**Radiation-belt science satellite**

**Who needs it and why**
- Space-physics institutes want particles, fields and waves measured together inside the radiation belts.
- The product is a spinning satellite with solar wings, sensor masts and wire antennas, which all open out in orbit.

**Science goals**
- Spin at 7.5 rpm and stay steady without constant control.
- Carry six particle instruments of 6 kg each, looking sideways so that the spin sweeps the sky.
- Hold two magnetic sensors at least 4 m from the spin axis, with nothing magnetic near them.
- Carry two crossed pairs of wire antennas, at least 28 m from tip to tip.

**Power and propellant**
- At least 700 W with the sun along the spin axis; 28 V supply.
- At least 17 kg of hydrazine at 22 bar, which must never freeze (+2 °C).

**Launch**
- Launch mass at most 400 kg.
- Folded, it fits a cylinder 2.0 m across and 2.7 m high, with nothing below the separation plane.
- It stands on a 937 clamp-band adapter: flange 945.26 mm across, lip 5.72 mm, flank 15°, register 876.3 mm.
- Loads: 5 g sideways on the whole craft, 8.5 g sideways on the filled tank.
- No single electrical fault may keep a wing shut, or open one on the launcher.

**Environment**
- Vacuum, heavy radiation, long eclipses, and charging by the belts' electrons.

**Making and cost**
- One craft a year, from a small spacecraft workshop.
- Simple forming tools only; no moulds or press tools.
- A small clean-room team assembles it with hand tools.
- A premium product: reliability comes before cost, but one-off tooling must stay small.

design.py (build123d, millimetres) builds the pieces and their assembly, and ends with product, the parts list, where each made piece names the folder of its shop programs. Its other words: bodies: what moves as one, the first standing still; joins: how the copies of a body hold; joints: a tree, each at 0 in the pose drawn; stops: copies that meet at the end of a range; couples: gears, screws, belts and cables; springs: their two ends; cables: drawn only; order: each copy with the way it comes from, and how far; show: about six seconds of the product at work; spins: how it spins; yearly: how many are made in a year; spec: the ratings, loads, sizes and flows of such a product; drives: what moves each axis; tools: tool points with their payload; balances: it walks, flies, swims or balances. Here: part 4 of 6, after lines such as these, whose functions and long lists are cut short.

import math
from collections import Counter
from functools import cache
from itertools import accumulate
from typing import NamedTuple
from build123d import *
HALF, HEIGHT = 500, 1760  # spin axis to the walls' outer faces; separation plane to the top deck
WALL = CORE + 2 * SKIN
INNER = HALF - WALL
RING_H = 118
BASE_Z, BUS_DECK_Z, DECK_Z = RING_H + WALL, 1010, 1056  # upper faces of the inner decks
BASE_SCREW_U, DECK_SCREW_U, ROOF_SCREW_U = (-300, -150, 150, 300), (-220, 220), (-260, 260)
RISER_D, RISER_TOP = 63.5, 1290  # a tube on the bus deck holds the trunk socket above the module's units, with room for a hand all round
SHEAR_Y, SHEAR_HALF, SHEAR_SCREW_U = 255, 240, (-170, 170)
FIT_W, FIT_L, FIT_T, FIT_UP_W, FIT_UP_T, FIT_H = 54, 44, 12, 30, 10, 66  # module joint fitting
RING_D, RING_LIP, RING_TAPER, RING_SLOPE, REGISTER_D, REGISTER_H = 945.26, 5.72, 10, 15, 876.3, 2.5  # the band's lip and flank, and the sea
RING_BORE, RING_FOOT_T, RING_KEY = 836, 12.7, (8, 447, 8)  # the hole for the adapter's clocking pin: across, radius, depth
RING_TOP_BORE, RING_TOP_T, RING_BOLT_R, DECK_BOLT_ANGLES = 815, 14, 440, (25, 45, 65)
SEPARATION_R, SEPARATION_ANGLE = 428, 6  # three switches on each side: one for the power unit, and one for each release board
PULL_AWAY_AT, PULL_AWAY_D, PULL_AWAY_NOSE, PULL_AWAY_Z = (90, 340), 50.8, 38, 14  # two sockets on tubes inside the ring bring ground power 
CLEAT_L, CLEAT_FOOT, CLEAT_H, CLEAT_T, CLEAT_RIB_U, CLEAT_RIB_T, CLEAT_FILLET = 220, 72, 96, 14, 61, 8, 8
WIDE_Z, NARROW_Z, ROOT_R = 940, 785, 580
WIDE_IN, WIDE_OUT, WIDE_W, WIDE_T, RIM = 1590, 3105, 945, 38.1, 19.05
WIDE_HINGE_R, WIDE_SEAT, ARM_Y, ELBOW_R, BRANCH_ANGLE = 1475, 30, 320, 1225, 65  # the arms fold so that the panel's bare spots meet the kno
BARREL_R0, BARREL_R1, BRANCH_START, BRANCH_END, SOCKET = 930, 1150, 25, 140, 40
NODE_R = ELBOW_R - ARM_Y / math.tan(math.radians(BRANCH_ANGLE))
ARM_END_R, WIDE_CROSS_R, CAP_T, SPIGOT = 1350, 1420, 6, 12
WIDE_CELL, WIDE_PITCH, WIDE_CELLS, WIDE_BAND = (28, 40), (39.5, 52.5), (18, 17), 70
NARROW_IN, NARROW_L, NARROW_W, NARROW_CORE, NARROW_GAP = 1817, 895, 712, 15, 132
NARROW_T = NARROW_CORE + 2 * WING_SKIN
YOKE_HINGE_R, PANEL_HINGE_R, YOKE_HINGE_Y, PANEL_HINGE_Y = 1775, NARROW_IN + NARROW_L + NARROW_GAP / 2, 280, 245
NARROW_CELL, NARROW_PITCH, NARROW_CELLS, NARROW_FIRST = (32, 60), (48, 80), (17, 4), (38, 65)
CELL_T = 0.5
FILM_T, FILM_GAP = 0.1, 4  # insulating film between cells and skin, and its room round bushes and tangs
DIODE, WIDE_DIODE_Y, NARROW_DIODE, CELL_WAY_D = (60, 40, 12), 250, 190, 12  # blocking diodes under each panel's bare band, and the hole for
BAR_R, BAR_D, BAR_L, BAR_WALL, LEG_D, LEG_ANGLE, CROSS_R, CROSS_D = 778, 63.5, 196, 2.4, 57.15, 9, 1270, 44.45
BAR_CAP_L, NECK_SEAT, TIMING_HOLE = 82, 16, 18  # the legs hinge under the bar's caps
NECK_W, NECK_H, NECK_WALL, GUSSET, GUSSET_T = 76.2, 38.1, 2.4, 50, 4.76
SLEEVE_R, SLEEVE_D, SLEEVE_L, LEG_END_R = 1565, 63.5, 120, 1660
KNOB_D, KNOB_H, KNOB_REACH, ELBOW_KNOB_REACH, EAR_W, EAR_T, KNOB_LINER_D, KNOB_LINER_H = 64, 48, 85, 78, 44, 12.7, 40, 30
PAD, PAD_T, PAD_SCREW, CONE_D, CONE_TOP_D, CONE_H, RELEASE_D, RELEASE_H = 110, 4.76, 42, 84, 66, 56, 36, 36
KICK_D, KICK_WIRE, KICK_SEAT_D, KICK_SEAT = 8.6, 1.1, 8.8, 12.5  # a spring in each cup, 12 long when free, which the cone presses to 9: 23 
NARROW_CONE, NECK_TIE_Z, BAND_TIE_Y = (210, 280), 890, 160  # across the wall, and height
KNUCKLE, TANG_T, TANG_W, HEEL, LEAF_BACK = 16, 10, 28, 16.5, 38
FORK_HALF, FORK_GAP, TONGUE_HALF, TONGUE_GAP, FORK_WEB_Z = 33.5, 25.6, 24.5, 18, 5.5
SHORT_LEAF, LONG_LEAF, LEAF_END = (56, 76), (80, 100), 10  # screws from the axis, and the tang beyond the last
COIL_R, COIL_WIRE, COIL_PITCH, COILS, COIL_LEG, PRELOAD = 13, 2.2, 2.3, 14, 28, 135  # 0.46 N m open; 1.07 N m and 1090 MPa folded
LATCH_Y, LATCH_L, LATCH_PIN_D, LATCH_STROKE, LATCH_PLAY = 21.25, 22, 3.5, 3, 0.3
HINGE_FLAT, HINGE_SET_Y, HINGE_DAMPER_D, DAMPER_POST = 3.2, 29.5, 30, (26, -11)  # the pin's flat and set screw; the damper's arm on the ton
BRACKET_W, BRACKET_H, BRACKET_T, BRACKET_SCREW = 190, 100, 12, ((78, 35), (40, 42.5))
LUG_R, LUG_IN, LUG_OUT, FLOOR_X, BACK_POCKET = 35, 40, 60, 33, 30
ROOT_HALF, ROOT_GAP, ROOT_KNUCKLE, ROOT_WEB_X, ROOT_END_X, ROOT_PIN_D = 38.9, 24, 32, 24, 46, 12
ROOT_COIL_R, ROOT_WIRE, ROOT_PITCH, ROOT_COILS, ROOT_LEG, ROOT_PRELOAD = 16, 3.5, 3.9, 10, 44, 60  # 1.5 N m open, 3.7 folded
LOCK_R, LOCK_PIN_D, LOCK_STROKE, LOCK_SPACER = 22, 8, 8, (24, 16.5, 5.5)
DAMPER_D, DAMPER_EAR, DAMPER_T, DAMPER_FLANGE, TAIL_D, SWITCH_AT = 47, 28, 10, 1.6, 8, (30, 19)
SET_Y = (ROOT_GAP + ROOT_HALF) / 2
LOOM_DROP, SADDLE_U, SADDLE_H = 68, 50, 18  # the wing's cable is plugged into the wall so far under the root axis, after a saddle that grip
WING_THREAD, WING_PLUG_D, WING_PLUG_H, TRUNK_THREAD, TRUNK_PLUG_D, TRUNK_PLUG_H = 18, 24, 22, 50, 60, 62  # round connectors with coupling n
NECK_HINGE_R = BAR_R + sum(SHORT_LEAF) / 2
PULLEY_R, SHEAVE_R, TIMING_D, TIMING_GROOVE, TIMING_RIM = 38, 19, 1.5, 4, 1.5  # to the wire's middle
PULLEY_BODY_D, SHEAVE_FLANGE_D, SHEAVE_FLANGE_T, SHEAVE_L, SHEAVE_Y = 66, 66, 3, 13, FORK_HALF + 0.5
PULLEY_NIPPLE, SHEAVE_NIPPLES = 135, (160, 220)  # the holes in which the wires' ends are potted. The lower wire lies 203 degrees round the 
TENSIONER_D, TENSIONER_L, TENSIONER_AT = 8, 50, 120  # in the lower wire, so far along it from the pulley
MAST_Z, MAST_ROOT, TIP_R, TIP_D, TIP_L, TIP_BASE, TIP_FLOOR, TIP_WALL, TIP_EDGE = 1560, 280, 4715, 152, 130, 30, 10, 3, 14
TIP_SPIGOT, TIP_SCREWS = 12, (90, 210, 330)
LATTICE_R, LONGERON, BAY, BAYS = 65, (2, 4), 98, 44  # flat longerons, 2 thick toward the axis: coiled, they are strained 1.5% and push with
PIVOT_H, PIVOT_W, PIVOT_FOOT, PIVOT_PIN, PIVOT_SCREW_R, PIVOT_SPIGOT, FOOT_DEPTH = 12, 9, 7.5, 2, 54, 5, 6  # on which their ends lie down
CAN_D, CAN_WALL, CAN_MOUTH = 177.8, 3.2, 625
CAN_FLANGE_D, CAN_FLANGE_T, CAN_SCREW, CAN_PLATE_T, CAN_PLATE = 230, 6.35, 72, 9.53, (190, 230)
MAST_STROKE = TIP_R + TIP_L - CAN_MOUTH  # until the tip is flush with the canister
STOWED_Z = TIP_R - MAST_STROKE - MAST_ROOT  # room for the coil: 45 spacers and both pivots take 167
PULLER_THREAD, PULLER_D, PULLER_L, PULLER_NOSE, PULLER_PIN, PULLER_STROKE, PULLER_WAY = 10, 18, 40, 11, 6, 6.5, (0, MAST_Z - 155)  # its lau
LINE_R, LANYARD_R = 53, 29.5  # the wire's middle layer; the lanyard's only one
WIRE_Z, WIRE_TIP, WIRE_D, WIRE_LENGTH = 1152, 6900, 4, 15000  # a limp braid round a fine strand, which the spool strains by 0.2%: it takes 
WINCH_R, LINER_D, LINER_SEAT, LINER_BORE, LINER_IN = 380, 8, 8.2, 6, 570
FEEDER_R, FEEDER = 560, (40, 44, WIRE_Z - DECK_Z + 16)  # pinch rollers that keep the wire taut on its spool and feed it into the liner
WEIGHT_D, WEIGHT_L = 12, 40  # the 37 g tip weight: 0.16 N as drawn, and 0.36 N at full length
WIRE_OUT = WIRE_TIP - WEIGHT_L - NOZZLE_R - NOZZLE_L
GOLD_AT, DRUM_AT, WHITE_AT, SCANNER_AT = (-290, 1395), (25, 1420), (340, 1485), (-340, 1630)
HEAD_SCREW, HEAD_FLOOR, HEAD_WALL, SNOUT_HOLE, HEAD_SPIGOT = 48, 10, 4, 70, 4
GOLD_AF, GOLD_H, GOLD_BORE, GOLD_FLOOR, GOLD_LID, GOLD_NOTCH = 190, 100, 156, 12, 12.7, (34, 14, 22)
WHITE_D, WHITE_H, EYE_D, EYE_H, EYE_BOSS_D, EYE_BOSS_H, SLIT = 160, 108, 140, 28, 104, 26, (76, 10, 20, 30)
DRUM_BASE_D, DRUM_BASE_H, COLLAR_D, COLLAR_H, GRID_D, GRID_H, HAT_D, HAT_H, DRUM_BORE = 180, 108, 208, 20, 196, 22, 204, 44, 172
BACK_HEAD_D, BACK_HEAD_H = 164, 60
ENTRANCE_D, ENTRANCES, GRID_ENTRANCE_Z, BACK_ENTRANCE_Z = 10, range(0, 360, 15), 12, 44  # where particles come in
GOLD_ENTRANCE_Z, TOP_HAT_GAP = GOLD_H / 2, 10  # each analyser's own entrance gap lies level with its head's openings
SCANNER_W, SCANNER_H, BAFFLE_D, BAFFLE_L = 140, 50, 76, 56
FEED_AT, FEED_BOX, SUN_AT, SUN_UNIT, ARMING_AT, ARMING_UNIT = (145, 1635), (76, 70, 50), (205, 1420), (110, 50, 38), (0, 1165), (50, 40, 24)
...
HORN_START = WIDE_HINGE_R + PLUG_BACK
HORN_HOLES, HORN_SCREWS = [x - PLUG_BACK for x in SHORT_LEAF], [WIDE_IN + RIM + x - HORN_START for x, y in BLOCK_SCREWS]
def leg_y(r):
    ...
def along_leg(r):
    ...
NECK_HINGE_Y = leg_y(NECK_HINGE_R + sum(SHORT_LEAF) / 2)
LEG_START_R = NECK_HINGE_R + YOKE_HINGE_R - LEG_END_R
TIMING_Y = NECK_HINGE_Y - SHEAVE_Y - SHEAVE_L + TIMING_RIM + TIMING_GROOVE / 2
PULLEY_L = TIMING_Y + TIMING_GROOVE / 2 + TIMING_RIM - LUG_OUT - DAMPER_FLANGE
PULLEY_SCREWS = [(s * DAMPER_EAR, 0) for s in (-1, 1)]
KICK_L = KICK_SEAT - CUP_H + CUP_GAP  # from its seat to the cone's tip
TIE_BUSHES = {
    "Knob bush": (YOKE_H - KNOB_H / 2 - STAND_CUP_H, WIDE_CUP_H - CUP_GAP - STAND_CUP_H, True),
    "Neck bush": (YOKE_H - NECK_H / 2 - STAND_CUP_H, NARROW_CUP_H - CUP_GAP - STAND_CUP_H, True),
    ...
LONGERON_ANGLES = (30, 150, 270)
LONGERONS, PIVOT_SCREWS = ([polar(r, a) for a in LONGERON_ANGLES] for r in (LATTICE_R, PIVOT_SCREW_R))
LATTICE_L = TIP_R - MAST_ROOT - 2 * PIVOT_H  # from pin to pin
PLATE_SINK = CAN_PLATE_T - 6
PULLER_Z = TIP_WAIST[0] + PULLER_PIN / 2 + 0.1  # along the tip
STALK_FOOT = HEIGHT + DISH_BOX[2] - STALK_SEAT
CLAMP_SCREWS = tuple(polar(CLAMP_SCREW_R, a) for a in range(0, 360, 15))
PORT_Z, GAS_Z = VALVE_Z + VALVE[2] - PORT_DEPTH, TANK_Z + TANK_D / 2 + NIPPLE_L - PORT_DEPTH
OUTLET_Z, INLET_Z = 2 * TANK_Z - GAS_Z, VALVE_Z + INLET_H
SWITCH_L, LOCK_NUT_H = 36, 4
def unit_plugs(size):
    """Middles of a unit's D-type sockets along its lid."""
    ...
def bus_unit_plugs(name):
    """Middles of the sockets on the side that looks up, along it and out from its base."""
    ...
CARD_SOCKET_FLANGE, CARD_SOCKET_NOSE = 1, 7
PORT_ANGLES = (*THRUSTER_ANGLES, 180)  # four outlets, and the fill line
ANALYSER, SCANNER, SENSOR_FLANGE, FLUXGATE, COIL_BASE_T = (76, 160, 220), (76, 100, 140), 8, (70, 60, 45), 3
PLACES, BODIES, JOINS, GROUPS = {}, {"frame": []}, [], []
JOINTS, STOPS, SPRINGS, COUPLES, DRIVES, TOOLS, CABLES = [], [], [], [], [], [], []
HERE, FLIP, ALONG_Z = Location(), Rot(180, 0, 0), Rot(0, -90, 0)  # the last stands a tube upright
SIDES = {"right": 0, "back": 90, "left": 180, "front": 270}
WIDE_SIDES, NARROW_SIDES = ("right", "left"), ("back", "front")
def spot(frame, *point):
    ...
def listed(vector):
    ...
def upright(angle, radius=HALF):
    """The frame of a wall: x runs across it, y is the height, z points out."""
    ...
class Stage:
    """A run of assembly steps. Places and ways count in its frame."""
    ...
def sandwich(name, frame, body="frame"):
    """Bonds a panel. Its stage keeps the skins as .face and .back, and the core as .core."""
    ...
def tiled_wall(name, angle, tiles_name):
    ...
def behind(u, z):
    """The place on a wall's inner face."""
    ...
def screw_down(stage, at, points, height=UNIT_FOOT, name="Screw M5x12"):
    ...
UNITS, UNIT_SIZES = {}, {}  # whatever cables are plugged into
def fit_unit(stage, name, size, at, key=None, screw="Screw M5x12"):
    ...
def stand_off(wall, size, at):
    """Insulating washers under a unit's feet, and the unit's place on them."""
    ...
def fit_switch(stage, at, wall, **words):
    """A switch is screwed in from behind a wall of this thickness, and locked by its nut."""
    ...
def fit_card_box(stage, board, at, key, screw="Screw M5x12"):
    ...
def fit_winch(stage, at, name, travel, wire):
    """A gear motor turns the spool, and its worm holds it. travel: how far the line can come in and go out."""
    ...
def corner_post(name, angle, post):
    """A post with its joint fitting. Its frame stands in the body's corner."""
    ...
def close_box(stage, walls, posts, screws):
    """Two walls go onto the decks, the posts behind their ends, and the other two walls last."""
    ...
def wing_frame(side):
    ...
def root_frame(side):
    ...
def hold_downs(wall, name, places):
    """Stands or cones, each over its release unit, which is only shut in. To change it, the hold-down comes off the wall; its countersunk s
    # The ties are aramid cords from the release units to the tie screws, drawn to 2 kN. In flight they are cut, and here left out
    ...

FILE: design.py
def wing_wall(name, side, tiles_name):
    """A bus wall with its blanket, and the bracket, switch and socket for its wing."""
    wall, below = tiled_wall(name, SIDES[side], tiles_name), wing_frame(side).position.Z - LOOM_DROP
    wall.put(f"{name} blanket", Pos(0, PANELS[name].mid, -WALL - BLANKET_T), -Z, glue=wall.back)
    wall.put("Wing socket", Pos(0, below, 0), glue=wall.core)
    wall.put("Cable saddle", Pos(SADDLE_U, below, 0), glue=wall.face)
    root, bracket = wall.seen_from(root_frame(side)), Stage("Bracket", root_frame(side))
    wall.bracket = bracket.put("Root bracket")
    for s in (-1, 1):
        bracket.put("Root bush", facing((0, s * LUG_IN, 0), -s * Y), -s * Y, 20, press=wall.bracket)
    fit_switch(bracket, facing((-FLOOR_X, *SWITCH_AT), X), -BRACKET_BACK - BACK_POCKET - FLOOR_X)
    root.add(bracket, X)
    root.screw("Screw M5x25", [(BRACKET_BACK + BRACKET_T, y, z) for y, z in bracket_screws()], X)
    return wall


# The service bus

def tank_half(frame):
    half = Stage("Tank half", Pos(0, 0, TANK_Z) * frame)
    half.shell = half.put("Tank half")
    half.boss = half.put("Tank boss", Pos(0, 0, TANK_D / 2), weld=half.shell)
    return half


def build_tank():
    """The ring is screwed down on the shim, which squeezes the diaphragm's bead by a quarter."""
    tank, lower, upper = Stage("Tank", Pos(0, 0, TANK_Z)), tank_half(FLIP), tank_half(HERE)
    tank.outlet, tank.inlet = lower.boss, upper.boss
    tank.add(lower)
    girth = tank.put("Girth ring", Pos(0, 0, -GIRTH_T), -Z, 400, weld=lower.shell)
    for angle in SKIRT_SIDES:  # welded before any rubber or foil goes on; its feet lie on a flat plate meanwhile
        at = Rot(0, 0, angle) * Pos(0, 0, BASE_Z - TANK_Z)
        skirt = tank.put("Tank skirt", at * Pos(0, 0, SKIRT_FOOT_H), -Z, 250, weld=girth)
        tank.put("Skirt foot", at, -Z, weld=skirt)
    tank.put("Diaphragm seat", Pos(0, 0, -SEAT_DROP - SEAT_T), weld=lower.shell)
    tank.put("Diaphragm", Pos(0, 0, SHIM_T / 2 - SEAT_DROP), travel=250)
    tank.put("Diaphragm shim", Pos(0, 0, -SEAT_DROP))
    tank.put("Diaphragm ring", Pos(0, 0, SHIM_T - SEAT_DROP))
    tank.screw("Screw M4x10", at_z(CLAMP_SCREWS, SHIM_T + GIRTH_T - SEAT_DROP))
    tank.add(upper)
    JOINS.append([upper.shell, lower.shell, "weld"])
    for half, at, way in ((upper, HERE, Z), (lower, FLIP, -Z)):
        heater = tank.put("Tank heater", at, way, 400, glue=half.shell)
        tank.put("Tank blanket", at, way, 400, glue=heater)
    return tank


FEED_PLACE = facing((0, 0, OUTLET_Z), -Z, Y)


def fit_valve(bus, name, at, feet):
    """On glass-epoxy washers and titanium screws, which keep the cold deck from it."""
    valve = bus.put(name, at, travel=200)
    screw_down(bus, at, feet, name="Titanium screw M5x20")
    return valve


def build_base_deck():
    deck = sandwich("Base deck", Pos(0, 0, BASE_Z))
    deck.put("Patch antenna", Pos(*LOWER_PATCH_AT, -WALL) * FLIP, -Z, glue=deck.back)
    deck.put("Deck blanket", glue=deck.face)
    deck.many("Valve washer", [Pos(u, v, 0) for u, v in VALVE_FEET])
    for at in PULL_AWAYS:
        mouth = Pos(*at, PULL_AWAY_Z - BASE_Z)
        holder = deck.put("Pull-away tube", mouth * ALONG_Z, -Z, glue=deck.core)
        deck.put("Pull-away socket", mouth * FLIP, -Z, glue=holder)
    return deck


def build_bus():
    bus, cleats = Stage("Bus"), {}
    ring = bus.put("Launch ring")
    for x, y in SEPARATION_AT:
        fit_switch(bus, Pos(x, y, REGISTER_H) * FLIP, RING_FOOT_T - REGISTER_H, path=[[0, 0, 30], [0, -math.copysign(80, y), 0], [0, 0, RING_H]])
    for side, angle in SIDES.items():
        at = Rot(0, 0, angle) * Pos(INNER, 0, RING_H) * Rot(0, 0, 90)
        bus.put("Dowel 8x28", at * Pos(*CLEAT_PIN, -RING_TOP_T), press=ring)
        cleats[side] = bus.put("Ring cleat", at)
        screw_down(bus, at, CLEAT_BOLTS, CLEAT_T, "Screw M8x30")
    bus.add(build_base_deck())
    bus.screw("Screw M8x40", at_z(RING_SCREWS, BASE_Z))

    UNITS["Valve module"], lines, fill = Pos(0, 0, VALVE_Z), [], {}
    valve = fit_valve(bus, "Valve module", UNITS["Valve module"], unit_screws(VALVE))
    for angle in THRUSTER_ANGLES:
        at = UNITS["thruster", angle] = Rot(0, 0, angle) * Pos(THRUSTER_R, 0, VALVE_Z) * Rot(0, 0, 0 if angle % 180 < 90 else 180)
        thruster = fit_valve(bus, "Thruster", at, FLANGE_SCREWS)
        lines.append(bus.put("Fuel pipe", Rot(0, 0, angle) * Pos(VALVE_PORT_R, 0, PORT_Z), weld=[valve, thruster]))
    for name, at in FILL_AT.items():
        fill[name] = fit_valve(bus, "Fill valve", Pos(*at, VALVE_Z), FLANGE_SCREWS)
    lines.append(bus.put("Fuel pipe", Rot(0, 0, 180) * Pos(VALVE_PORT_R, 0, PORT_Z), weld=[valve, fill["fuel"]]))
    feed = bus.put("Feed pipe", FEED_PLACE, Y, weld=valve)
    tank = build_tank()
    bus.add(tank, travel=400)
    JOINS.append([tank.outlet, feed, "weld"])
    bus.screw("Screw M8x35", at_z(TANK_BOLTS, RING_H), -Z, 150)
    bus.put("Gas pipe", Pos(0, 0, GAS_Z), travel=700, weld=[tank.inlet, fill["gas"]])
    for name, pipe, at in [("Line heater", *pair) for pair in zip(lines, PLACES["Fuel pipe"])] + [("Feed heater", feed, FEED_PLACE)]:
        wrap = bus.place(name, at)
        bus.step([wrap], in_place="wound")
        JOINS.append([wrap, pipe, "glue"])

    for side, driver in zip(NARROW_SIDES, ("thruster driver", "latch driver")):
        shear = sandwich("Shear panel", upright(SIDES[side], SHEAR_Y + WALL / 2))
        shear.put("Nutation damper", behind(0, NUTATION_Z), -Z)
        shear.screw("Screw M5x12", at_z(NUTATION_SCREWS, -WALL - UNIT_FOOT), -Z)
        fit_unit(shear, "Valve driver", VALVE_DRIVER, stand_off(shear, VALVE_DRIVER, (0, NUTATION_Z)), driver, "Screw M5x16")
        bus.add(shear, travel=800)
    bus.screw("Screw M5x35", at_z(SHEAR_SCREWS, RING_H), -Z, 150)

    walls = bus.walls = {}
    for side, names in zip(NARROW_SIDES, (("Data recorder", "Power unit"), ("Computer", "Attitude unit"))):
        wall = walls[side] = wing_wall("Bus face", side, "Face tiles")
        for name, at in zip(names, LARGE_PLACES):
            fit_unit(wall, name, LARGE_UNIT, stand_off(wall, LARGE_UNIT, at), screw="Screw M5x16")
        wall.cones, wall.stands = hold_downs(wall, "Hold-down cone", NARROW_CONES), hold_downs(wall, "Short stand", NECK_STANDS)
    for side in WIDE_SIDES:
        wall = walls[side] = wing_wall("Bus side", side, "Side tiles")
        for name, size, at in (("Battery", BATTERY, BATTERY_AT), ("Transponder", SMALL_UNIT, RADIO_AT)):
            fit_unit(wall, name, size, stand_off(wall, size, at), f"{side} {name.lower()}", "Screw M5x16")
        fit_card_box(wall, "Release board", stand_off(wall, CARD_BOX, RELEASE_AT), f"{side} release box", "Screw M5x16")
        wall.stands = hold_downs(wall, "Short stand", KNOB_STANDS)
        wall.cones = hold_downs(wall, "Tall stand", BAND_STANDS)
        wall.many("Umbilical socket", [Pos(*at, 0) for at in UMBILICALS])
        wall.screw("Screw M5x16", [p for at in UMBILICALS for p in at_z(pad_screws(at), PAD_T)])
    close_box(bus, walls, {a: corner_post("Bus post", a, BUS_POST) for a in QUARTERS}, BUS_WALL_SCREWS)
    for side, angle in SIDES.items():  # the dowels' holes are reamed together with the walls set up square; here each piece has them already
        anchor = bus.seen_from(upright(angle) * Pos(0, ANCHOR_Z, 0))
        dowels = anchor.many("Dowel 8x40", [Pos(u, v, 0) * FLIP for u, v in ANCHOR_DOWELS], travel=60, press=walls[side].anchors[0])
        JOINS.extend([dowel, cleats[side], "press"] for dowel in dowels)
        anchor.screw("Button screw M8x40", at_z(ANCHOR_SCREWS, 0))

    # The harness is plugged in through the open top. The deck goes in last, with a loop of slack in the cables to its socket
    deck = sandwich("Bus deck", Pos(0, 0, BUS_DECK_Z))
    riser = deck.put("Trunk riser", Pos(0, 0, -WALL) * ALONG_Z, glue=deck.core)
    deck.put("Trunk socket", Pos(0, 0, RISER_TOP - BUS_DECK_Z), glue=riser)
    bus.add(deck)
    bus.screw("Screw M5x35", at_z(SHEAR_SCREWS, BUS_DECK_Z))
    for angle in QUARTERS:
        bus.seen_from(upright(angle)).screw("Button screw M5x35", at_z(BUS_DECK_SCREWS, 0))
    return bus


# The instrument module

def fit_sensor(wall, name, at, head):
    """A head outside and its instrument inside, drawn together on the wall."""
    UNITS[name] = wall.frame * Pos(*at, -WALL)
    wall.put(name, Pos(*at, -WALL), -Z)
    wall.add(head)
    wall.screw("Screw M5x45", at_z(corners(HEAD_SCREW, HEAD_SCREW, at), -WALL - SENSOR_FLANGE), -Z, 300)


def stack(frame, *storeys):
    """A sensor head: (piece, the height that it stands at), each bonded into the one below with silver-filled epoxy, which earths it."""
    head, below = Stage("Head", frame), []
    for name, z in storeys:
        below = [head.put(name, Pos(0, 0, z), glue=below)]
    return head


FRONT_SENSORS = ("High-energy electron analyser", "Medium-energy electron analyser", "Medium-energy ion analyser")
BACK_SENSORS = ("Low-energy electron analyser", "Low-energy ion analyser", "Relativistic electron analyser")
DRUM_STOREYS = list(zip(("Drum base", "Drum collar", "Drum grid", "Drum hat"), accumulate((0, DRUM_BASE_H, COLLAR_H, GRID_H))))
FRONT_HEADS = ([("Gold shield", 0), ("Gold lid", GOLD_H)], DRUM_STOREYS, [("White cup", 0), ("Gold eye", WHITE_H)])
ANALYSERS = dict(zip(FRONT_SENSORS + BACK_SENSORS, [(GOLD_ENTRANCE_Z, True), (DRUM_STOREYS[2][1] + GRID_ENTRANCE_Z, True), (WHITE_H + EYE_H + EYE_BOSS_H - 12, False)] + [(BACK_ENTRANCE_Z, True)] * 3))
CAN_FLANGE_Z = INNER - CAN_FLANGE_T - MAST_ROOT
MAST_WINCH = facing((0, -LANYARD_R, -CAN_PLATE_T), -Z, Y)


def mast_frame(side):
    return upright(SIDES[side], MAST_ROOT) * Pos(0, MAST_Z, 0)


def fit_canister(wall, side):
    """The canister, the mast with its pivots, the launch lock and the winch."""
    can, mast, name = Stage("Canister", mast_frame(side)), wall.seen_from(mast_frame(side)), f"{side} mast"
    plate = can.put("Canister plate")
    shell = can.put("Canister tube", ALONG_Z, weld=plate)
    can.put("Canister flange", Pos(0, 0, CAN_FLANGE_Z), travel=250, weld=shell)
    wall.seat = can.put("Tip seat", Pos(0, 0, STOWED_Z), travel=200, glue=shell)
    can.put("Tip guide", Pos(0, 0, STOWED_Z), glue=shell)
    wall.add(can, -Z)
    wall.screw("Screw M5x16", at_z(CAN_SCREWS, -WALL - CAN_FLANGE_T), -Z, 300)
    lattice, feet = mast.place("Mast lattice", Pos(0, 0, PIVOT_H)), [Rot(0, 0, angle) * Pos(LATTICE_R, 0, 0) for angle in LONGERON_ANGLES]
    mast.step([lattice] + [mast.place("Mast pivot", at) for at in feet] + [mast.place("Mast pivot", Pos(0, 0, TIP_R - MAST_ROOT) * at * FLIP, name) for at in feet], Z, 400)
    mast.screw("Screw M3x12", at_z(PIVOT_SCREWS, PLATE_SINK - CAN_PLATE_T), -Z)
    SPRINGS.append({"copy": lattice, "from": ["frame", mast.point(0, 0, PIVOT_H)], "to": [name, mast.point(0, 0, PIVOT_H + LATTICE_L)]})
    lock = (0, -CAN_D / 2, STOWED_Z + PULLER_Z)
    mast.unit("Pin puller", "Puller pin", facing(lock, -Y, X), -Y, f"{name} puller", 30)
    mast.joint(f"{name} puller", "slide", f"{name} puller", lock, Y, (0, PULLER_STROKE))
    fit_winch(mast, MAST_WINCH, name, (-MAST_STROKE, 0), wire=False)


ASPECT_TILT = X.rotate(Axis.Y, -ASPECT_ANGLE)


def fit_aspect_arm(wall):
    """It sees the field, and with it the spin, while the wings are still folded."""
    arm, t = Stage("Aspect arm", wall.frame * Pos(*ASPECT_AT, 0)), ASPECT_FOOT[2]
    tip = Z * t + ASPECT_TILT * ASPECT_L
    foot = arm.put("Aspect foot")
    holder = arm.put("Aspect tube", facing(tip, Y, -ASPECT_TILT), weld=foot)
    arm.put("Aspect magnetometer", facing(tip - ASPECT_TILT * ASPECT_SENSOR[1], ASPECT_TILT), ASPECT_TILT, glue=holder)
    wall.add(arm)
    wall.screw("Screw M5x12", at_z(ASPECT_SCREWS, t))


def build_module():
    module = Stage("Instrument module")
    module.add(sandwich("Instrument deck", Pos(0, 0, DECK_Z)))
    for k, angle in enumerate(DIAGONALS, 1):
        fit_winch(module, Rot(0, 0, angle) * Pos(WINCH_R, 0, DECK_Z), f"wire {k}", (-WIRE_OUT, WIRE_LENGTH - WIRE_OUT), wire=True)
        fit_unit(module, "Wire feeder", FEEDER_FOOT, Rot(0, 0, angle) * Pos(FEEDER_R, 0, DECK_Z) * Rot(0, 0, 90), f"wire {k} feeder")
    for name, (size, at) in DECK_UNITS.items():
        fit_unit(module, name, size, Pos(*at, DECK_Z))
    for side in WIDE_SIDES:
        fit_card_box(module, "Motor board", Rot(0, 0, SIDES[side]) * Pos(MOTOR_BOX_X, 0, DECK_Z) * Rot(0, 0, 90), f"{side} motor box")

    walls = module.walls = {side: tiled_wall(name, SIDES[side], f"{side.title()} tiles") for side, name in zip(SIDES, ("Right wall", "Back wall", "Left wall", "Sensor wall"))}
    for name, at, storeys in zip(FRONT_SENSORS, HEADS, FRONT_HEADS):
        fit_sensor(walls["front"], name, at, stack(walls["front"].frame * Pos(*at, 0), *storeys))
    for name, at in zip(BACK_SENSORS, HEADS):
        fit_sensor(walls["back"], name, at, stack(walls["back"].frame * Pos(*at, 0), ("Back cup", 0), ("Back cap", BACK_HEAD_H)))
    left = walls["left"]
    fit_sensor(left, "Star scanner", SCANNER_AT, stack(left.frame * Pos(*SCANNER_AT, 0), ("Scanner housing", 0), ("Scanner baffle", SCANNER_H)))
    left.put("Feed cover", Pos(*FEED_AT, 0))
    left.screw("Screw M5x35", at_z(cover_screws(FEED_BOX, FEED_AT), -WALL), -Z)
    fit_unit(left, "Sun sensor", SUN_UNIT, Pos(*SUN_AT, 0) * Rot(0, 0, 90))
    fit_unit(walls["back"], "Sun sensor", SUN_UNIT, Pos(*BACK_SUN_AT, 0) * Rot(0, 0, 90), "back sun sensor")
    fit_aspect_arm(walls["front"])
    fit_unit(walls["back"], "Arming plug", ARMING_UNIT, Pos(*ARMING_AT, 0))  # above the folded wing, where a hand reaches it on the launcher
    walls["right"].many("Balance weight", [behind(*at) * Rot(0, 0, 90) for at in BALANCE_AT], -Z)
    walls["right"].screw("Screw M5x35", at_z(BALANCE_SCREWS, -WALL - BALANCE[2]), -Z)
    for side in WIDE_SIDES:
        fit_canister(walls[side], side)
    module.posts = {a: corner_post("Module post", a, MODULE_POST) for a in QUARTERS}
    close_box(module, walls, module.posts, MODULE_WALL_SCREWS)
    for angle, post in module.posts.items():
        module.seen_from(Rot(0, 0, angle + 45)).put("Wire liner", facing((LINER_IN, 0, WIRE_Z), X), X, 250, glue=post.nozzle)
    return module


DISH_BOX_PLACE = Pos(*DISH_BOX_AT, 0) * Rot(0, 0, 90)


def build_roof():
    roof = sandwich("Top deck", Pos(0, 0, HEIGHT))
    for name, size, at in (("Diplexer cover", DIPLEXER_BOX, Pos(*DIPLEXER_AT, 0)), ("Dish cover", DISH_BOX, DISH_BOX_PLACE)):
        roof.put("Diplexer", at, glue=roof.face)
        cover = roof.put(name, at)
        roof.screw("Screw M5x35", [spot(at, u, v, -WALL) for u, v in cover_screws(size)], -Z)
    stalk = roof.put("Dish stalk", Pos(*DISH_AT, STALK_FOOT - HEIGHT) * ALONG_Z, glue=cover)
    dish = roof.put("Dish", Pos(*DISH_AT, DISH_Z - DISH_H - HEIGHT), glue=stalk)
    roof.put("Patch antenna", Pos(*DISH_AT, DISH_Z - DISH_DEPTH - HEIGHT), glue=dish)
    foot = roof.put("Antenna foot")
    roof.screw("Screw M5x35", at_z(ROD_SCREWS, -WALL), -Z)
    rod = roof.put("Antenna rod", Pos(0, 0, ROD_FOOT_H - ROD_SOCKET) * ALONG_Z, glue=foot)
    collar = roof.put("Antenna collar", Pos(0, 0, COLLAR_Z - HEIGHT), glue=rod)
    roof.put("Antenna element", Pos(0, 0, ELEMENT_Z - HEIGHT), glue=[collar, rod])
    return roof


def fit_tip(craft, side, seat, sensor):
    """Nothing on a tip is magnetic, and nothing closes a turn round its sensor. Its paint is weakly conductive, and the leads' screens earth it."""
    mast, name = craft.seen_from(mast_frame(side)), f"{side} mast"
    tip = craft.seen_from(mast.frame * Pos(0, 0, TIP_R - MAST_ROOT), name)
    base = tip.put("Tip base")
    tip.screw("Titanium screw M3x16", at_z(PIVOT_SCREWS, TIP_FLOOR))
    tip.put(sensor, Pos(0, 0, TIP_FLOOR), glue=base)
    tip.put("Tip hood", Pos(0, 0, TIP_BASE))
    for mouth, way in round_about(TIP_D / 2, TIP_BASE + TIP_SPIGOT / 2, TIP_SCREWS):
        tip.sunk("Countersunk screw M3x8", [mouth], -way)
    # The lattice uncoils, so that the tip turns as it comes out, and it is stiff only when fully out
    mast.joint(name, "slide", name, (0, 0, TIP_R - MAST_ROOT), Z, (-MAST_STROKE, 0))
    STOPS.append({"joint": name, "at": -MAST_STROKE, "between": [base, seat]})
    TOOLS.append({"on": base, "at": tip.point(0, 0, TIP_L / 2), "payload_kg": 0.5})


def fit_wire(craft, k, angle):
    wire = Stage("Wire", Rot(0, 0, angle) * facing((WIRE_TIP - WEIGHT_L, 0, WIRE_Z), X))
    craft.step([wire.place("Tip weight", body=f"wire {k}")], Vector(*polar(1, angle), 0))
    # The weight hangs on its limp wire, which only the spin holds straight
    wire.joint(f"wire {k}", "slide", f"wire {k}", (0, 0, 0), Z, (-WIRE_OUT, WIRE_LENGTH - WIRE_OUT))

# The wings

def panel_hinge(wing, at, leaf, inner, outer, latch, timed, floats):
    """One hinge, built aside. The pin is keyed to the fork; the damper's case, and a timed hinge's sheave, go with the tongue."""
    hinge, tongue = Stage("Hinge", wing * at, inner), Stage("Tongue", wing * at, outer)
    hinge.tongue = tongue.put(f"{leaf} tongue")
    for s in (-1, 1):
        tongue.put("Floating bush" if floats else "Hinge bush", facing((0, s * TONGUE_HALF, 0), s * Y), s * Y, press=hinge.tongue)
    hinge.fork = hinge.put(f"{leaf} fork")
    hinge.add(tongue, X)
    coil = Stage("Coil", hinge.frame * facing((0, 0, 0), -Y, X), inner)
    spring = coil.put("Hinge spring")
    coil.put("Hinge arbor")
    hinge.add(coil)
    pin = hinge.put("Hinge pin", facing((0, -FORK_HALF, 0), Y, Z), -Y)
    hinge.put("Set screw M4x12", Pos(0, HINGE_SET_Y, HINGE_FLAT + 12))
    hinge.unit("Hinge damper rotor", "Hinge damper", facing((0, DAMPER_Y, 0), Y, Z), Y, outer)
    hinge.put("Screw M4x20", facing((DAMPER_POST[0], DAMPER_Y + POST_SEAT, DAMPER_POST[1]), Y), Y, body=outer)
    hinge.put("E-clip", facing((0, CLIP_Z - FORK_HALF, 0), Y, X), -X, snap=pin)
    if timed:
        x, y, z = SHEAVE_HOLE
        sheave = Stage("Sheave", hinge.frame * facing((0, -SHEAVE_Y, 0), -Y, Z), outer)
        wheel = sheave.put("Timing sheave")
        sheave.put("Sheave bush", Pos(0, 0, SHEAVE_L), press=wheel)
        hinge.add(sheave, -Y, 150)
        hinge.put("Sheave spacer", facing(SHEAVE_HOLE, -Y), X, body=outer)
        hinge.put("Screw M4x20", facing((x, -SHEAVE_Y - SHEAVE_FLANGE_T, z), -Y), -Y, body=outer)
    leg = COILS * COIL_PITCH / 2
    SPRINGS.append({"copy": spring, "from": [inner, hinge.point(-COIL_LEG, -leg, -COIL_R)], "to": [outer, hinge.point(COIL_LEG, leg, -COIL_R)]})
    hinge.catch = hinge.unit("Latch", "Latch pin", facing((-HEEL, LATCH_Y, 0), X, Z), -X, latch)[1]
    hinge.joint(latch, "slide", latch, (-HEEL, LATCH_Y, 0), -X, (0, LATCH_STROKE))
    return hinge


def latches(name):
    """Both latches of a hinge line, drawn back."""
    return {f"{name} {which} latch": LATCH_STROKE for which in ("first", "second")}


def hinge_line(stage, panel, radius, y, seat, leaf, inner, after, rests, timed=False):
    """Two hinges onto what is there, and the next panel onto their tongues. A seat under the wing folds it down. rests: the cup and cone that meet when it is folded."""
    # A line's two hinges are set on one mandrel through their bores, and shimmed, before their screws are drawn tight
    name, up, screws = panel.body, math.copysign(1, seat), {"Short": SHORT_LEAF, "Long": LONG_LEAF}[leaf]
    places = [Pos(radius, s * y, seat + up * KNUCKLE) * Rot(90 - up * 90, 0, 0) for s in (-1, 1)]
    for at, latch, floats in zip(places, latches(name), (False, True)):
        hinge = panel_hinge(stage.frame, at, leaf, inner, name, latch, timed and not floats, floats)
        stage.add(hinge, up * Z)
        stage.body = inner
        screw_down(stage, at, [(-x, 0) for x in screws], TANG_T - KNUCKLE, "Screw M5x20")
    stage.add(panel, -up * Z)
    stage.body = name
    for at in places:
        screw_down(stage, at, [(x, 0) for x in screws], TANG_T - KNUCKLE, "Screw M5x20")
    hinge.joint(name, "hinge", name, (0, 0, 0), -Y, (0, 180), after={**latches(name), **after}, holds_by=[hinge.catch, hinge.tongue])
    STOPS.extend([{"joint": name, "at": 0, "between": [hinge.tongue, hinge.fork]}, {"joint": name, "at": 180, "between": rests}])


def fit_root(craft, side, yoke, after):
    """A yoke or neck into its bracket. The spring is wound up on a slave pin, which the root pin pushes out."""
    name, root, wall = f"{side} root", craft.seen_from(root_frame(side)), craft.walls[side]
    craft.seen_from(upright(SIDES[side])).put("Wing plug", Pos(0, root.frame.position.Z - LOOM_DROP, 0), travel=40)
    coil = Stage("Coil", root.frame * facing((0, 0, 0), Y, X))
    spring = coil.put("Root spring")
    coil.put("Root arbor")
    root.add(coil, X)
    root.add(yoke, X)
    root.put("Root pin", facing((0, -LUG_OUT - 0.2, 0), Y, Z), -Y, 200, yoke.body)
    root.put("Set screw M6x25", Pos(0, SET_Y, ROOT_PIN_D / 2 - PIN_FLAT + 25), body=yoke.body)
    root.unit("Damper", "Damper rotor", facing((0, LUG_OUT, 0), Y, Z), Y, yoke.body, 40)
    ears = facing((0, LUG_OUT + DAMPER_FLANGE, 0), Y, -Z)
    if side in NARROW_SIDES:
        root.put("Root pulley", ears, Y)
        screw_down(root, ears, PULLEY_SCREWS, PULLEY_L, "Screw M4x60")
    else:
        screw_down(root, ears, PULLEY_SCREWS, 0, "Screw M4x10")
    seat = facing((-LOCK_R, -LUG_OUT, 0), -Y, Z)
    root.put("Lock spacer", seat, -Y, 40)
    lock = root.unit("Root lock", "Root lock pin", seat * Pos(0, 0, LOCK_SPACER[2]), -Y, f"{name} lock", 40)[1]
    root.joint(f"{name} lock", "slide", f"{name} lock", (-LOCK_R, -LUG_OUT, 0), -Y, (0, LOCK_STROKE))
    root.joint(name, "hinge", yoke.body, (0, 0, 0), Y, (0, 90), after={f"{name} lock": LOCK_STROKE, **after}, holds_by=[lock, yoke.tongue])
    STOPS.extend([{"joint": name, "at": 0, "between": [yoke.tongue, wall.bracket]}, {"joint": name, "at": 90, "between": [yoke.bushes[0], wall.stands[0]]}])
    SPRINGS.append({"copy": spring, "from": ["frame", root.point(-ROOT_LEG, -ROOT_LEG_Y, ROOT_COIL_R)], "to": [yoke.body, root.point(ROOT_LEG, ROOT_LEG_Y, ROOT_COIL_R)]})


def fit_knob(yoke, name, at, toward, on):
    """An ear with its knob at a point, the ear's far end turned toward the tube that carries it."""
    ear = yoke.put(name, Pos(*at, -EAR_T / 2) * Rot(0, 0, toward), -Vector(*polar(1, toward), 0), weld=on)
    knob = yoke.put("Knob", Pos(*at, 0), weld=ear)
    return yoke.put("Knob liner", Pos(*at, KNOB_H / 2 - KNOB_LINER_H), glue=knob)


def fit_bush(stage, name, at, face, way, into):
    """A tie bush, potted with the wing folded so that its stack lies true. Its head lies on the face at this height, and its cup opens this way."""
    head, length, cone = TIE_BUSHES[name]
    place = facing(Vector(*at, face) + way * head, -way)
    bush = stage.put(name, place, way, 200, glue=into)
    stage.put("Kick spring", place * Pos(0, 0, KICK_SEAT - KICK_L), way, glue=bush)
    if not cone:
        stage.put("Tie screw", place * Pos(0, 0, length), -way)
    return bush


def narrow_knob(s):
    x, y = polar(KNOB_REACH, 90 + LEG_ANGLE)
    return SLEEVE_R + x, s * (leg_y(SLEEVE_R) + y)


def wide_yoke(side):
    yoke = Stage("Wide yoke", wing_frame(side), f"{side} yoke")
    yoke.tongue = yoke.put("Root tongue", Pos(ROOT_R, 0, 0))
    cap = yoke.put("Stem cap", facing((YOKE_START, 0, 0), X), X, weld=yoke.tongue)
    stem = yoke.put("Stem", Pos(YOKE_START + CAP_T, 0, 0), X, weld=cap)
    barrel = yoke.put("Node barrel", Pos(NODE_R, 0, 0), X, weld=stem)
    yoke.put("Node cap", facing((BARREL_R1, 0, 0), X), X, weld=barrel)
    ends, yoke.bushes = [], []
    for s in (-1, 1):
        hand, out = Rot(90 - s * 90, 0, 0), Vector(*polar(1, s * BRANCH_ANGLE), 0)
        branch = hand * Pos(NODE_R, 0, 0) * Rot(0, 0, BRANCH_ANGLE)
        sleeve = yoke.put("Branch sleeve", branch * Pos(BRANCH_START, 0, 0), out, weld=barrel)
        diagonal = yoke.put("Diagonal", branch * Pos(BRANCH_END - SOCKET, 0, 0), out, weld=sleeve)
        elbow = yoke.put("Elbow tube", hand * Pos(ARM_END_R, ARM_Y, 0) * Rot(0, 180, 0), X, weld=diagonal)
        liner = fit_knob(yoke, "Elbow ear", wide_knob(s), s * (BRANCH_ANGLE / 2 - 90), [diagonal, elbow])
        yoke.bushes.append(fit_bush(yoke, "Knob bush", wide_knob(s), -KNOB_H / 2, -Z, liner))
        ends.append(yoke.put("Arm end", facing((ARM_END_R, s * ARM_Y, 0), X, Z), X, weld=elbow))
    yoke.put("Wide cross tube", Pos(WIDE_CROSS_R, 0, 0) * Rot(0, 0, -90), X, 250, weld=ends)
    return yoke


def narrow_neck(side):
    stage = Stage("Narrow neck", wing_frame(side), f"{side} neck")
    stage.tongue = stage.put("Root tongue", Pos(ROOT_R, 0, 0) * FLIP)
    neck = stage.put("Neck", Pos(YOKE_START, 0, 0), X, weld=stage.tongue)
    bar = stage.put("Root bar", Pos(BAR_R, -BAR_L / 2, 0) * Rot(0, 0, 90), X, weld=neck)
    for s in (-1, 1):
        cap = stage.put("Bar cap", facing((BAR_R, s * BAR_L / 2, 0), s * Y, -Z), s * Y, weld=bar)
        stage.put("Gusset", Pos(BAR_R - BAR_D / 2, s * NECK_W / 2, -GUSSET_T / 2) * Rot(0, 0, 135 - s * 45), weld=[neck, bar])
    stage.put("Neck grommet", facing((BAR_R - BAR_D / 2, TIMING_Y, 0), X), X, glue=cap)
    stage.bushes = [fit_bush(stage, "Neck bush", (NECK_TIE_R, 0), NECK_H / 2, Z, neck)]
    return stage


def narrow_yoke(side):
    yoke = Stage("Narrow yoke", wing_frame(side), f"{side} yoke")
    hands = {s: Rot(90 - s * 90, 0, 0) * Pos(BAR_R, leg_y(BAR_R), 0) * Rot(0, 0, LEG_ANGLE) for s in (-1, 1)}
    legs = {-1: yoke.put("Leg", hands[-1] * Pos(along_leg(LEG_START_R), 0, 0))}
    cross = yoke.put("Narrow cross tube", Pos(CROSS_R, 0, 0) * Rot(0, 0, -90), Y, weld=legs[-1])
    legs[1] = yoke.put("Leg", hands[1] * Pos(along_leg(LEG_START_R), 0, 0), Y, weld=cross)
    yoke.bushes = []
    for s, leg in hands.items():
        out, tie, toward = Vector(*polar(1, s * LEG_ANGLE), 0), (LEG_TIE_R, s * NARROW_CONE[0]), s * (90 + LEG_ANGLE)
        sleeve = yoke.put("Leg sleeve", leg * Pos(along_leg(SLEEVE_R) - SLEEVE_L / 2, 0, 0), out, 200, weld=legs[s])
        fit_knob(yoke, "Leg ear", narrow_knob(s), s * (LEG_ANGLE - 90), sleeve)
        ear = yoke.put("Tie ear", Pos(*tie, -EAR_T / 2) * Rot(0, 0, toward), -Vector(*polar(1, toward), 0), 60, weld=sleeve)
        yoke.put("Leg root", leg * facing((along_leg(LEG_START_R), 0, 0), -X, Z), -out, weld=legs[s])
        yoke.put("Leg end", leg * facing((along_leg(LEG_END_R), 0, 0), X, Z), out, weld=legs[s])
        yoke.bushes.append(fit_bush(yoke, "Leg bush", tie, -EAR_T / 2, -Z, ear))
    return yoke


def wing_panel(name, frame, body, cells, thickness, diode):
    panel = sandwich(name, frame, body)
    film = panel.put(f"{name} film", glue=panel.face)
    for cell_name, turn_ in cells:
        panel.put(cell_name, Pos(0, 0, FILM_T) * Rot(0, 0, turn_), glue=film)
    panel.put("Diode block", Pos(*diode, -thickness) * FLIP, -Z, glue=panel.back)
    return panel


def fit_wide_wing(craft, side):
    yoke, wing = wide_yoke(side), craft.seen_from(wing_frame(side))
    fit_root(craft, side, yoke, {})
    panel = wing_panel("Wide panel", wing.frame * Pos(WIDE_MID, 0, WIDE_SEAT), f"{side} panel", (("Outboard cells", 0), ("Inboard cells", 180)), WIDE_T, (0, WIDE_DIODE_Y))
    for angle in QUARTERS:
        name, reach = ("Short rim", WIDE_L) if angle % 180 else ("Long rim", WIDE_W)
        panel.put(name, Rot(0, 0, angle) * Pos(0, (reach - RIM) / 2, -WIDE_T / 2), Vector(*polar(1, angle + 90), 0), glue=panel.core)
    for s in (-1, 1):
        horn = facing((HORN_START - WIDE_MID, s * ARM_Y, -WIDE_SEAT), X, Z)
        panel.put("Panel horn", horn, -Z)
        panel.screw("Screw M5x35", [spot(horn, -WIDE_SEAT, 0, z) for z in HORN_SCREWS], -Z)
    bushes = [fit_bush(panel, "Wide panel bush", at, 0, Z, panel.core) for at in WIDE_TIES]
    # The folded panel covers the canister's mouth: the mast is wound in before it, and let out after it
    first = {f"{side} mast reel": math.trunc(-MAST_STROKE / math.radians(LANYARD_R)), f"{side} root lock": LOCK_STROKE, f"{side} root": 90}
    hinge_line(wing, panel, WIDE_HINGE_R, ARM_Y, WIDE_SEAT, "Short", yoke.body, first, [bushes[0], yoke.bushes[0]])


TIMING_CENTRES = (Vector(ROOT_R, -TIMING_Y, 0), Vector(NECK_HINGE_R, -TIMING_Y, -NECK_SEAT - KNUCKLE))


def timing_run(s):
    """Where the upper (1) or lower (-1) wire leaves the pulley and meets the sheave: the angle on both, from +x toward +z."""
    span = TIMING_CENTRES[1] - TIMING_CENTRES[0]
    return math.degrees(math.atan2(span.Z, span.X) + s * math.acos((PULLEY_R - SHEAVE_R) / span.length))


def spoke(angle):
    return X.rotate(Axis.Y, -angle)


TENSIONER_PLACE = facing(TIMING_CENTRES[0] + spoke(timing_run(-1)) * PULLEY_R, spoke(timing_run(-1) + 90)) * Pos(0, 0, TENSIONER_AT)


def fit_narrow_wing(craft, side):
    neck, yoke, wing = narrow_neck(side), narrow_yoke(side), craft.seen_from(wing_frame(side))
    fit_root(craft, side, neck, latches(yoke.body))
    hinge_line(wing, yoke, NECK_HINGE_R, NECK_HINGE_Y, -NECK_SEAT, "Short", neck.body, {}, [yoke.bushes[0], craft.walls[side].cones[0]], timed=True)
    wing.put("Wire tensioner", TENSIONER_PLACE, -Z, body=neck.body)
    COUPLES.append({"follows": yoke.body, "drive": f"{side} root", "ratio": PULLEY_R / SHEAVE_R, "cable": True})
    inner, outer = (wing_panel("Narrow panel", wing.frame * Pos(mid, 0, NARROW_T / 2) * Rot(0, 0, angle), f"{side} {which} panel", (("Narrow cells", 0),), NARROW_T, (NARROW_DIODE, 0))
                    for which, mid, angle in (("inner", INNER_MID, 0), ("outer", OUTER_MID, 180)))
    lower = [fit_bush(inner, "Inner panel bush", at, 0, Z, inner.core) for at in NARROW_TIES]
    upper = [fit_bush(outer, "Outer panel bush", at, -NARROW_T, -Z, outer.core) for at in NARROW_TIES]
    hinge_line(wing, inner, YOKE_HINGE_R, YOKE_HINGE_Y, NARROW_T / 2, "Short", yoke.body, {**latches(outer.body), outer.body: 180}, [lower[0], yoke.bushes[0]])
    hinge_line(wing, outer, PANEL_HINGE_R, PANEL_HINGE_Y, -NARROW_T / 2, "Long", inner.body, {}, [upper[2], lower[2]])


def build_craft():
    craft, module = build_bus(), build_module()
    craft.add(module, travel=350)
    for post in module.posts.values():
        craft.screw("Screw M6x25", [spot(post.frame * post.fitting, u, v, FIT_T) for u, v in FIT_BOLTS], travel=40)
    craft.put("Trunk plug", Pos(0, 0, RISER_TOP))
    craft.add(build_roof())
    craft.screw("Button screw M5x35", [(*turned_by((HALF - WALL / 2, u), a), HEIGHT) for a in QUARTERS for u in ROOF_SCREW_U])
    for side, sensor in zip(WIDE_SIDES, ("Fluxgate", "Search coil")):
        fit_tip(craft, side, module.walls[side].seat, sensor)
        fit_wide_wing(craft, side)
    for side in NARROW_SIDES:
        fit_narrow_wing(craft, side)
    for k, angle in enumerate(DIAGONALS, 1):
        fit_wire(craft, k, angle)
    return craft.steps


ORDER = build_craft()



PLUGGED = Counter()
LOOM, SIGNAL, COAX, HEAT = "#e9e4d4 plastic", "#3c6fb0 plastic", "#b9895a plastic", "#c9702a plastic"


def cable(d, finish, *points):
    """A cable along points, each on the frame or (body, point), with its corners rounded."""
    route = [p if isinstance(p, tuple) else ("frame", p) for p in points]
    route = [stop for k, stop in enumerate(route) if k == 0 or (stop[1] - route[k - 1][1]).length > 1]
    legs = [b[1] - a[1] for a, b in zip(route, route[1:])]
    through = [(*route[0], legs[0])]
    for (body, p), back, ahead in zip(route[1:], legs, legs[1:]):
        r = min(4 * d, 0.49 * back.length, 0.49 * ahead.length)
        through += [(body, p - back.normalized() * r, back), (body, p + ahead.normalized() * r, ahead)]
    CABLES.append({"d": d, "finish": finish, "through": [[body, listed(p), listed(way.normalized())] for body, p, way in through + [(*route[-1], legs[-1])]]})


def end(frame, *points):
    return [spot(frame, *p) for p in points]


def plug(unit):
    """The next free way on a unit's sockets, and from a socket that faces a panel on into the open."""
    size = UNIT_SIZES[unit]
    sockets = bus_unit_plugs(unit) if unit in BUS_SOCKET_ROWS else unit_plugs(size)
    row, socket = divmod(PLUGGED[unit], len(sockets))
    PLUGGED[unit] += 1
    shift = 7.5 * (0, 2, -2, 1, -1, 3, -3)[row % 7]
    if unit in BUS_SOCKET_ROWS:
        u, h = sockets[socket]
        return end(UNITS[unit], (u + shift, size[1] / 2 + 8, h), (u + shift, size[1] / 2 + 170 - h, h))
    u, v, top = sockets[socket] + shift, 6 * (row // 7) - 3, size[2] + 8
    return end(UNITS[unit], (u, v, top), *[(u, v, top + 30 + 8 * row), (math.copysign(LANE, u), v, top + 30 + 8 * row)] * (size == VALVE_DRIVER))


def card_plug(box, outputs):
    """The next free way on a card box: supply and commands go to one socket, outputs to the other."""
    k = PLUGGED[box, outputs] = PLUGGED[box, outputs] + 1
    x, z, face = CARD_SOCKET_X[outputs] + 7 * (k % 7 - 3), CARD_SOCKET_Z + (2 if k > 7 else -2), CARD_BOX[1] / 2 + CARD_SOCKET_NOSE
    return end(UNITS[box], (x, face, z), (x, face + 30, z))


def pigtails(box, count):
    """From a box's sockets to the plugs on its card."""
    for k, x in enumerate(CARD_PLUG_X[:count]):
        to = CARD_SOCKET_X[k > 1] + (x - CARD_SOCKET_X[k > 1]) / 3
        cable(3, LOOM, *end(UNITS[box], (x, CARD_PLUG_Y, CARD_LEDGE_Z + CARD_T), (x, CARD_PLUG_Y, CARD_SOCKET_Z + 6), (to, CARD_PLUG_Y + 10, CARD_SOCKET_Z), (to, CARD_ROOM[1] / 2, CARD_SOCKET_Z)))


def at_level(p, z):
    return Vector(p.X, p.Y, z)


def round_bus(a, b):
    """From one open point in the bus to another, down to the belt and round the shear panels."""
    k = PLUGGED["belt"] = PLUGGED["belt"] + 1
    lane, level = LANE + 7 * (k % 5), BELT_Z + 2.5 * k
    a, b = (Vector(*[math.copysign(lane if abs(c) == max(abs(p.X), abs(p.Y)) else min(lane, abs(c)), c) for c in (p.X, p.Y)], p.Z) for p in (a, b))
    start, stop = (math.degrees(math.atan2(p.Y, p.X)) for p in (a, b))
    sweep_ = (stop - start + 180) % 360 - 180
    passed = sorted((math.copysign(1, sweep_) * (angle - start) % 360, angle) for angle in DIAGONALS)
    return [a, at_level(a, level), *[Vector(*polar(lane * math.sqrt(2), angle), level) for far, angle in passed if far < abs(sweep_)], at_level(b, level), b]


def over_deck(a, b):
    """From one open point in the module to another, by the looms that run along x on each side of the riser."""
    k = PLUGGED["loft"] = PLUGGED["loft"] + 1
    level, lane = LOFT_Z + 8 * (k // 7), math.copysign(LOFT_Y + 7 * (k % 7 - 3), a.Y + b.Y)
    lane = next((p.Y for p in (a, b) if abs(p.Y - lane) < 45 and abs(p.Y) > RISER_D), lane)
    by = [Vector(p.X, lane, level) for p in (a, b)] if abs(a.X - b.X) > 45 and abs(a.Y - b.Y) > 45 else []
    route = [at_level(a, level)]
    for p in by + [at_level(b, level)]:
        run = p - route[-1]
        nearest = at_level(route[-1] + run * min(1, max(0, -route[-1].dot(run) / max(run.length, 1) ** 2)), 0)
        aside = nearest if nearest.length > 1 else Z.cross(run)
        route += [at_level(aside.normalized() * LOFT_Y, level), p] if nearest.length < RISER_D / 2 + 12 else [p]
    return route


def in_bus(d, finish, a, b):
    cable(d, finish, *a, *round_bus(a[-1], b[-1]), *b[::-1])


def in_module(d, finish, a, b):
    cable(d, finish, *a, *over_deck(a[-1], b[-1]), *b[::-1])


def up_trunk(d, finish, a, b):
    """One cable to the trunk's socket, and one on from its plug."""
    k = PLUGGED["trunk"] = PLUGGED["trunk"] + 1
    foot, over = Vector(*polar(RISER_D / 3, 24 * k), TRUNK_Z + 9 * k), Vector(*polar(LOFT_Y, 24 * k), RISER_TOP + TRUNK_PLUG_H + 40)
    cable(d, finish, *a, *round_bus(a[-1], Vector(math.copysign(LANE, a[-1].X), foot.Y, foot.Z)), foot, at_level(foot, RISER_TOP - WALL))
    cable(d, finish, at_level(foot, RISER_TOP + TRUNK_PLUG_H), at_level(foot, over.Z), over, *over_deck(over, b[-1]), *b[::-1])


def through_wall(frame, u, z, start=0):
    return end(frame, (u, z, start), (u, z, -WALL - 30))


def cell_leads(body, way, reach, thickness):
    """From the cells on each side of a panel's bare band, through its grommet to the diode block."""
    for s in (-1, 1):
        cable(2, "black rubber", *[(body, p) for p in end(way, (s * (reach + 2), 0, FILM_T + CELL_T + 0.5), (s * 1.2, 0, 4), (s * 1.2, 0, -thickness))])


def on_wing(side, body, *points):
    return [(f"{side} {body}", p) for p in end(wing_frame(side), *points)]


def wide_leads(side):
    """From the diodes across the hinge line, close to its axis, and under an arm and the stem."""
    y, z, axis = WIDE_DIODE_Y, WIDE_SEAT - WIDE_T - DIODE[2] / 2, WIDE_SEAT + KNUCKLE
    cell_leads(f"{side} panel", wing_frame(side) * Pos(WIDE_MID, y, WIDE_SEAT), WIDE_BAND / 2, WIDE_T)
    return (on_wing(side, "panel", (WIDE_MID - DIODE[0] / 2, y, z), (WIDE_IN - 30, y, z), (WIDE_HINGE_R + 20, y, axis - 20))
            + on_wing(side, "yoke", (WIDE_HINGE_R - 20, y, axis - 10), (WIDE_CROSS_R - 40, y, axis - 10), (ARM_END_R, y, -40), (ELBOW_R, ARM_Y, -40), (NODE_R + 20, 44, -48), (BARREL_R0, 44, -40),
                      (YOKE_START + 60, 44, -40), (ROOT_R + 30, 115, 0)))


def narrow_leads(side):
    """Along the panels' backs, under a leg, and through the spare hole in the bar's cap."""
    x, y, z, edge, under = INNER_MID + NARROW_DIODE, 170, -(NARROW_T + DIODE[2]) / 2, DIODE[1] / 2, -SLEEVE_D / 2 - 4
    for body, r in (("inner panel", x), ("outer panel", OUTER_MID - NARROW_DIODE)):
        cell_leads(f"{side} {body}", wing_frame(side) * Pos(r, 0, NARROW_T / 2) * Rot(0, 0, 90), NARROW_FIRST[1] - NARROW_CELL[1] / 2, NARROW_T)
    cable(4, "black rubber", *on_wing(side, "outer panel", (OUTER_MID - NARROW_DIODE, edge, z), (OUTER_MID - NARROW_DIODE, y, z), (PANEL_HINGE_R + 60, y, z)),
          *on_wing(side, "inner panel", (PANEL_HINGE_R, y, -32), (PANEL_HINGE_R - 60, y, z), (x + 15, y, z), (x + 15, edge, z)))
    return (on_wing(side, "inner panel", (x - 15, edge, z), (x - 15, y, z), (NARROW_IN - 15, y, z))
            + on_wing(side, "yoke", (YOKE_HINGE_R - 20, y + 30, 10), (LEG_END_R + 30, y + 60, under), *[(r, leg_y(r), under) for r in (LEG_END_R - 20, 1100)], (1060, leg_y(1060) - 38, under), (1000, leg_y(1000) - 38, -8), (NECK_HINGE_R + 40, 85, -8))
            + on_wing(side, "neck", (NECK_HINGE_R, 85, -20), (BAR_R + BAR_D / 2 + 10, TIMING_Y, 0), (YOKE_START + 80, TIMING_Y, 0), (ROOT_R + 15, 130, 0)))


def timing_wires(side):
    """Each runs from its hole in the root's pulley to its own hole in the sheave; the lower one is in two lengths, with the tensioner between."""
    wing, neck = wing_frame(side), f"{side} neck"

    def wrap(centre, radius, first, last, bodies):
        count, sense = math.ceil(abs(last - first) / 45), math.copysign(90, last - first)
        angles = [first + (last - first) * k / count for k in range(count + 1)]
        return [(body, centre + spoke(a) * radius, spoke(a + sense)) for body, a in zip([bodies[0]] + [bodies[1]] * (count - 1) + [bodies[2]], angles)]

    for s, nipple in zip((-1, 1), SHEAVE_NIPPLES):
        run = timing_run(s)
        root = wrap(TIMING_CENTRES[0], PULLEY_R, (s > 0) * 360 - PULLEY_NIPPLE, run, ("frame", "frame", neck))
        sheave = wrap(TIMING_CENTRES[1], SHEAVE_R, run, 270 - nipple, (neck, f"{side} yoke", f"{side} yoke"))
        near, far = ((neck, spot(TENSIONER_PLACE, 0, 0, z), spoke(run + 90)) for z in (0, TENSIONER_L))
        for stops in (root + sheave,) if s > 0 else (root + [near], [far] + sheave):
            CABLES.append({"d": TIMING_D, "finish": "stainless steel", "through": [[body, listed(spot(wing, *p)), listed(spot(wing, *ahead) - wing.position)] for body, p, ahead in stops]})


def wire_wings():
    for side, angle in SIDES.items():
        wing, wall, wide = wing_frame(side), upright(angle), side in WIDE_SIDES
        height = wing.position.Z
        loop = end(wing, (ROOT_R - 20, 125, -45), *[(HALF + SADDLE_H, y, -LOOM_DROP) for y in (90, WING_PLUG_D / 2)])
        cable(5, "black rubber", *(wide_leads if wide else narrow_leads)(side), *loop)
        in_bus(5, "black rubber", through_wall(wall, 0, height - LOOM_DROP, -WALL), plug("Power unit"))
        in_bus(3, SIGNAL, through_wall(wall, *switch_way(height), -BRACKET_BACK - FLOOR_X - SWITCH_L), plug("Computer"))
        for u, z in BAND_STANDS + KNOB_STANDS if wide else NECK_STANDS + NARROW_CONES:
            for s, box in zip((-1, 1), WIDE_SIDES):  # one knife from each release board
                in_bus(3, LOOM, through_wall(wall, u + 2.5 * s, z), card_plug(f"{box} release box", True))
        if wide:
            for at, unit in zip(UMBILICALS, ("Power unit", "Computer")):
                in_bus(4, LOOM, through_wall(wall, *at), plug(unit))
        else:
            timing_wires(side)


def wire_heaters():
    d, height = HEATER_LEAD
    for s in (-1, 1):
        in_bus(2, HEAT, end(Pos(0, 0, TANK_Z + s * height), (-math.sqrt((TANK_D / 2 + HEATER_T) ** 2 - height ** 2), 0, 0), (-250, 0, 0)), plug("Power unit"))
    valve, (length, width, top) = UNITS["Valve module"], VALVE
    in_bus(3, HEAT, end(valve, (-40, width / 2, 30), (-40, 80, 30), (-130, 80, 30), (-250, 50, 30)), plug("Power unit"))
    for angle in PORT_ANGLES:
        cable(1.5, HEAT, *end(valve * Rot(0, 0, angle), (VALVE_PORT_R - 25, 0, top), (VALVE_PORT_R - 25, 0, top + 12), (VALVE_PORT_R - WRAP_D / 2, 0, top + 12)))
    cable(1.5, HEAT, *end(HERE, (0, 40, VALVE_Z + top), (0, 40, OUTLET_Z - FEED_LOOP[1] - WRAP_D / 2)))
    for x, y in FILL_AT.values():
        in_bus(2, HEAT, end(Pos(x, y, VALVE_Z), (0, 11, 30), (0, 30, 30)), plug("Power unit"))
    for angle in THRUSTER_ANGLES:
        in_bus(2, HEAT, end(UNITS["thruster", angle], (0, 16, 20), (0, 52, 20), (0, 52, 120)), plug("Power unit"))

def wire_bus():
    for unit in ("Computer", "Data recorder", "Attitude unit", "right transponder", "left transponder"):
        in_bus(5, LOOM, plug(unit.replace("transponder", "battery") if "transponder" in unit else "Power unit"), plug(unit))
        if unit != "Computer":
            in_bus(4, SIGNAL, plug("Computer"), plug(unit))
    for side, s in (("right", 1), ("left", -1)):
        in_bus(6, "#b3261e plastic", plug(f"{side} battery"), plug("Power unit"))
        in_bus(4, LOOM, plug(f"{side} battery"), card_plug(f"{side} release box", False))
        in_bus(4, SIGNAL, plug(f"{side} transponder"), card_plug(f"{side} release box", False))
        pigtails(f"{side} release box", 6)
        in_bus(3, SIGNAL, end(Rot(0, 0, SIDES[side] + 90), (SEPARATION_R, 0, REGISTER_H + SWITCH_L), (SEPARATION_R, 0, 70), (THRUSTER_R, 0, 70), (THRUSTER_R, 0, BASE_Z + 60)), plug("Power unit"))
        up_trunk(4, LOOM, plug("Power unit"), card_plug(f"{side} motor box", False))
        foot = (0, MAST_Z - CAN_D / 2 - PULLER_L, MAST_ROOT + STOWED_Z + PULLER_Z - HALF)
        up_trunk(3, LOOM, plug("Power unit"), end(upright(SIDES[side]), foot) + through_wall(upright(SIDES[side]), *PULLER_WAY, foot[2]))
    for angle in THRUSTER_ANGLES:
        in_bus(3, LOOM, end(UNITS["thruster", angle], (0, 16, 30), (0, 45, 30), (0, 45, 130)), plug("thruster driver"))
    in_bus(3, LOOM, end(UNITS["Valve module"], (0, -VALVE[1] / 2, 30), (0, -80, 30), (-130, -80, 30), (-250, -50, 30)), plug("latch driver"))
    for driver in ("thruster driver", "latch driver"):
        in_bus(4, LOOM, plug("Power unit"), plug(driver))
        in_bus(3, SIGNAL, plug("Attitude unit"), plug(driver))
    for at, unit in zip(PULL_AWAYS, ("Power unit", "Computer")):
        in_bus(6, LOOM, end(Pos(*at, 0), (0, 0, PULL_AWAY_Z + WALL), (0, 0, BASE_Z + 90)), plug(unit))
    up_trunk(6, LOOM, plug("Power unit"), plug("Mission processor"))
    up_trunk(4, SIGNAL, plug("Computer"), plug("Mission processor"))
    up_trunk(4, LOOM, plug("Power unit"), through_wall(upright(SIDES["back"]), *ARMING_AT))
    up_trunk(3, SIGNAL, plug("Attitude unit"), through_wall(upright(SIDES["left"]), *SUN_AT))
    up_trunk(3, SIGNAL, plug("Attitude unit"), through_wall(upright(SIDES["back"]), *BACK_SUN_AT))
    front, foot = upright(SIDES["front"]), Vector(*ASPECT_AT, ASPECT_FOOT[2])
    up_trunk(3, SIGNAL, plug("Attitude unit"), end(front, foot + ASPECT_TILT * (ASPECT_L - ASPECT_SENSOR[1])) + through_wall(front, *ASPECT_HOLE, ASPECT_FOOT[2] + 6))
    up_trunk(4, SIGNAL, plug("Attitude unit"), sensor_plug("Star scanner", SCANNER))
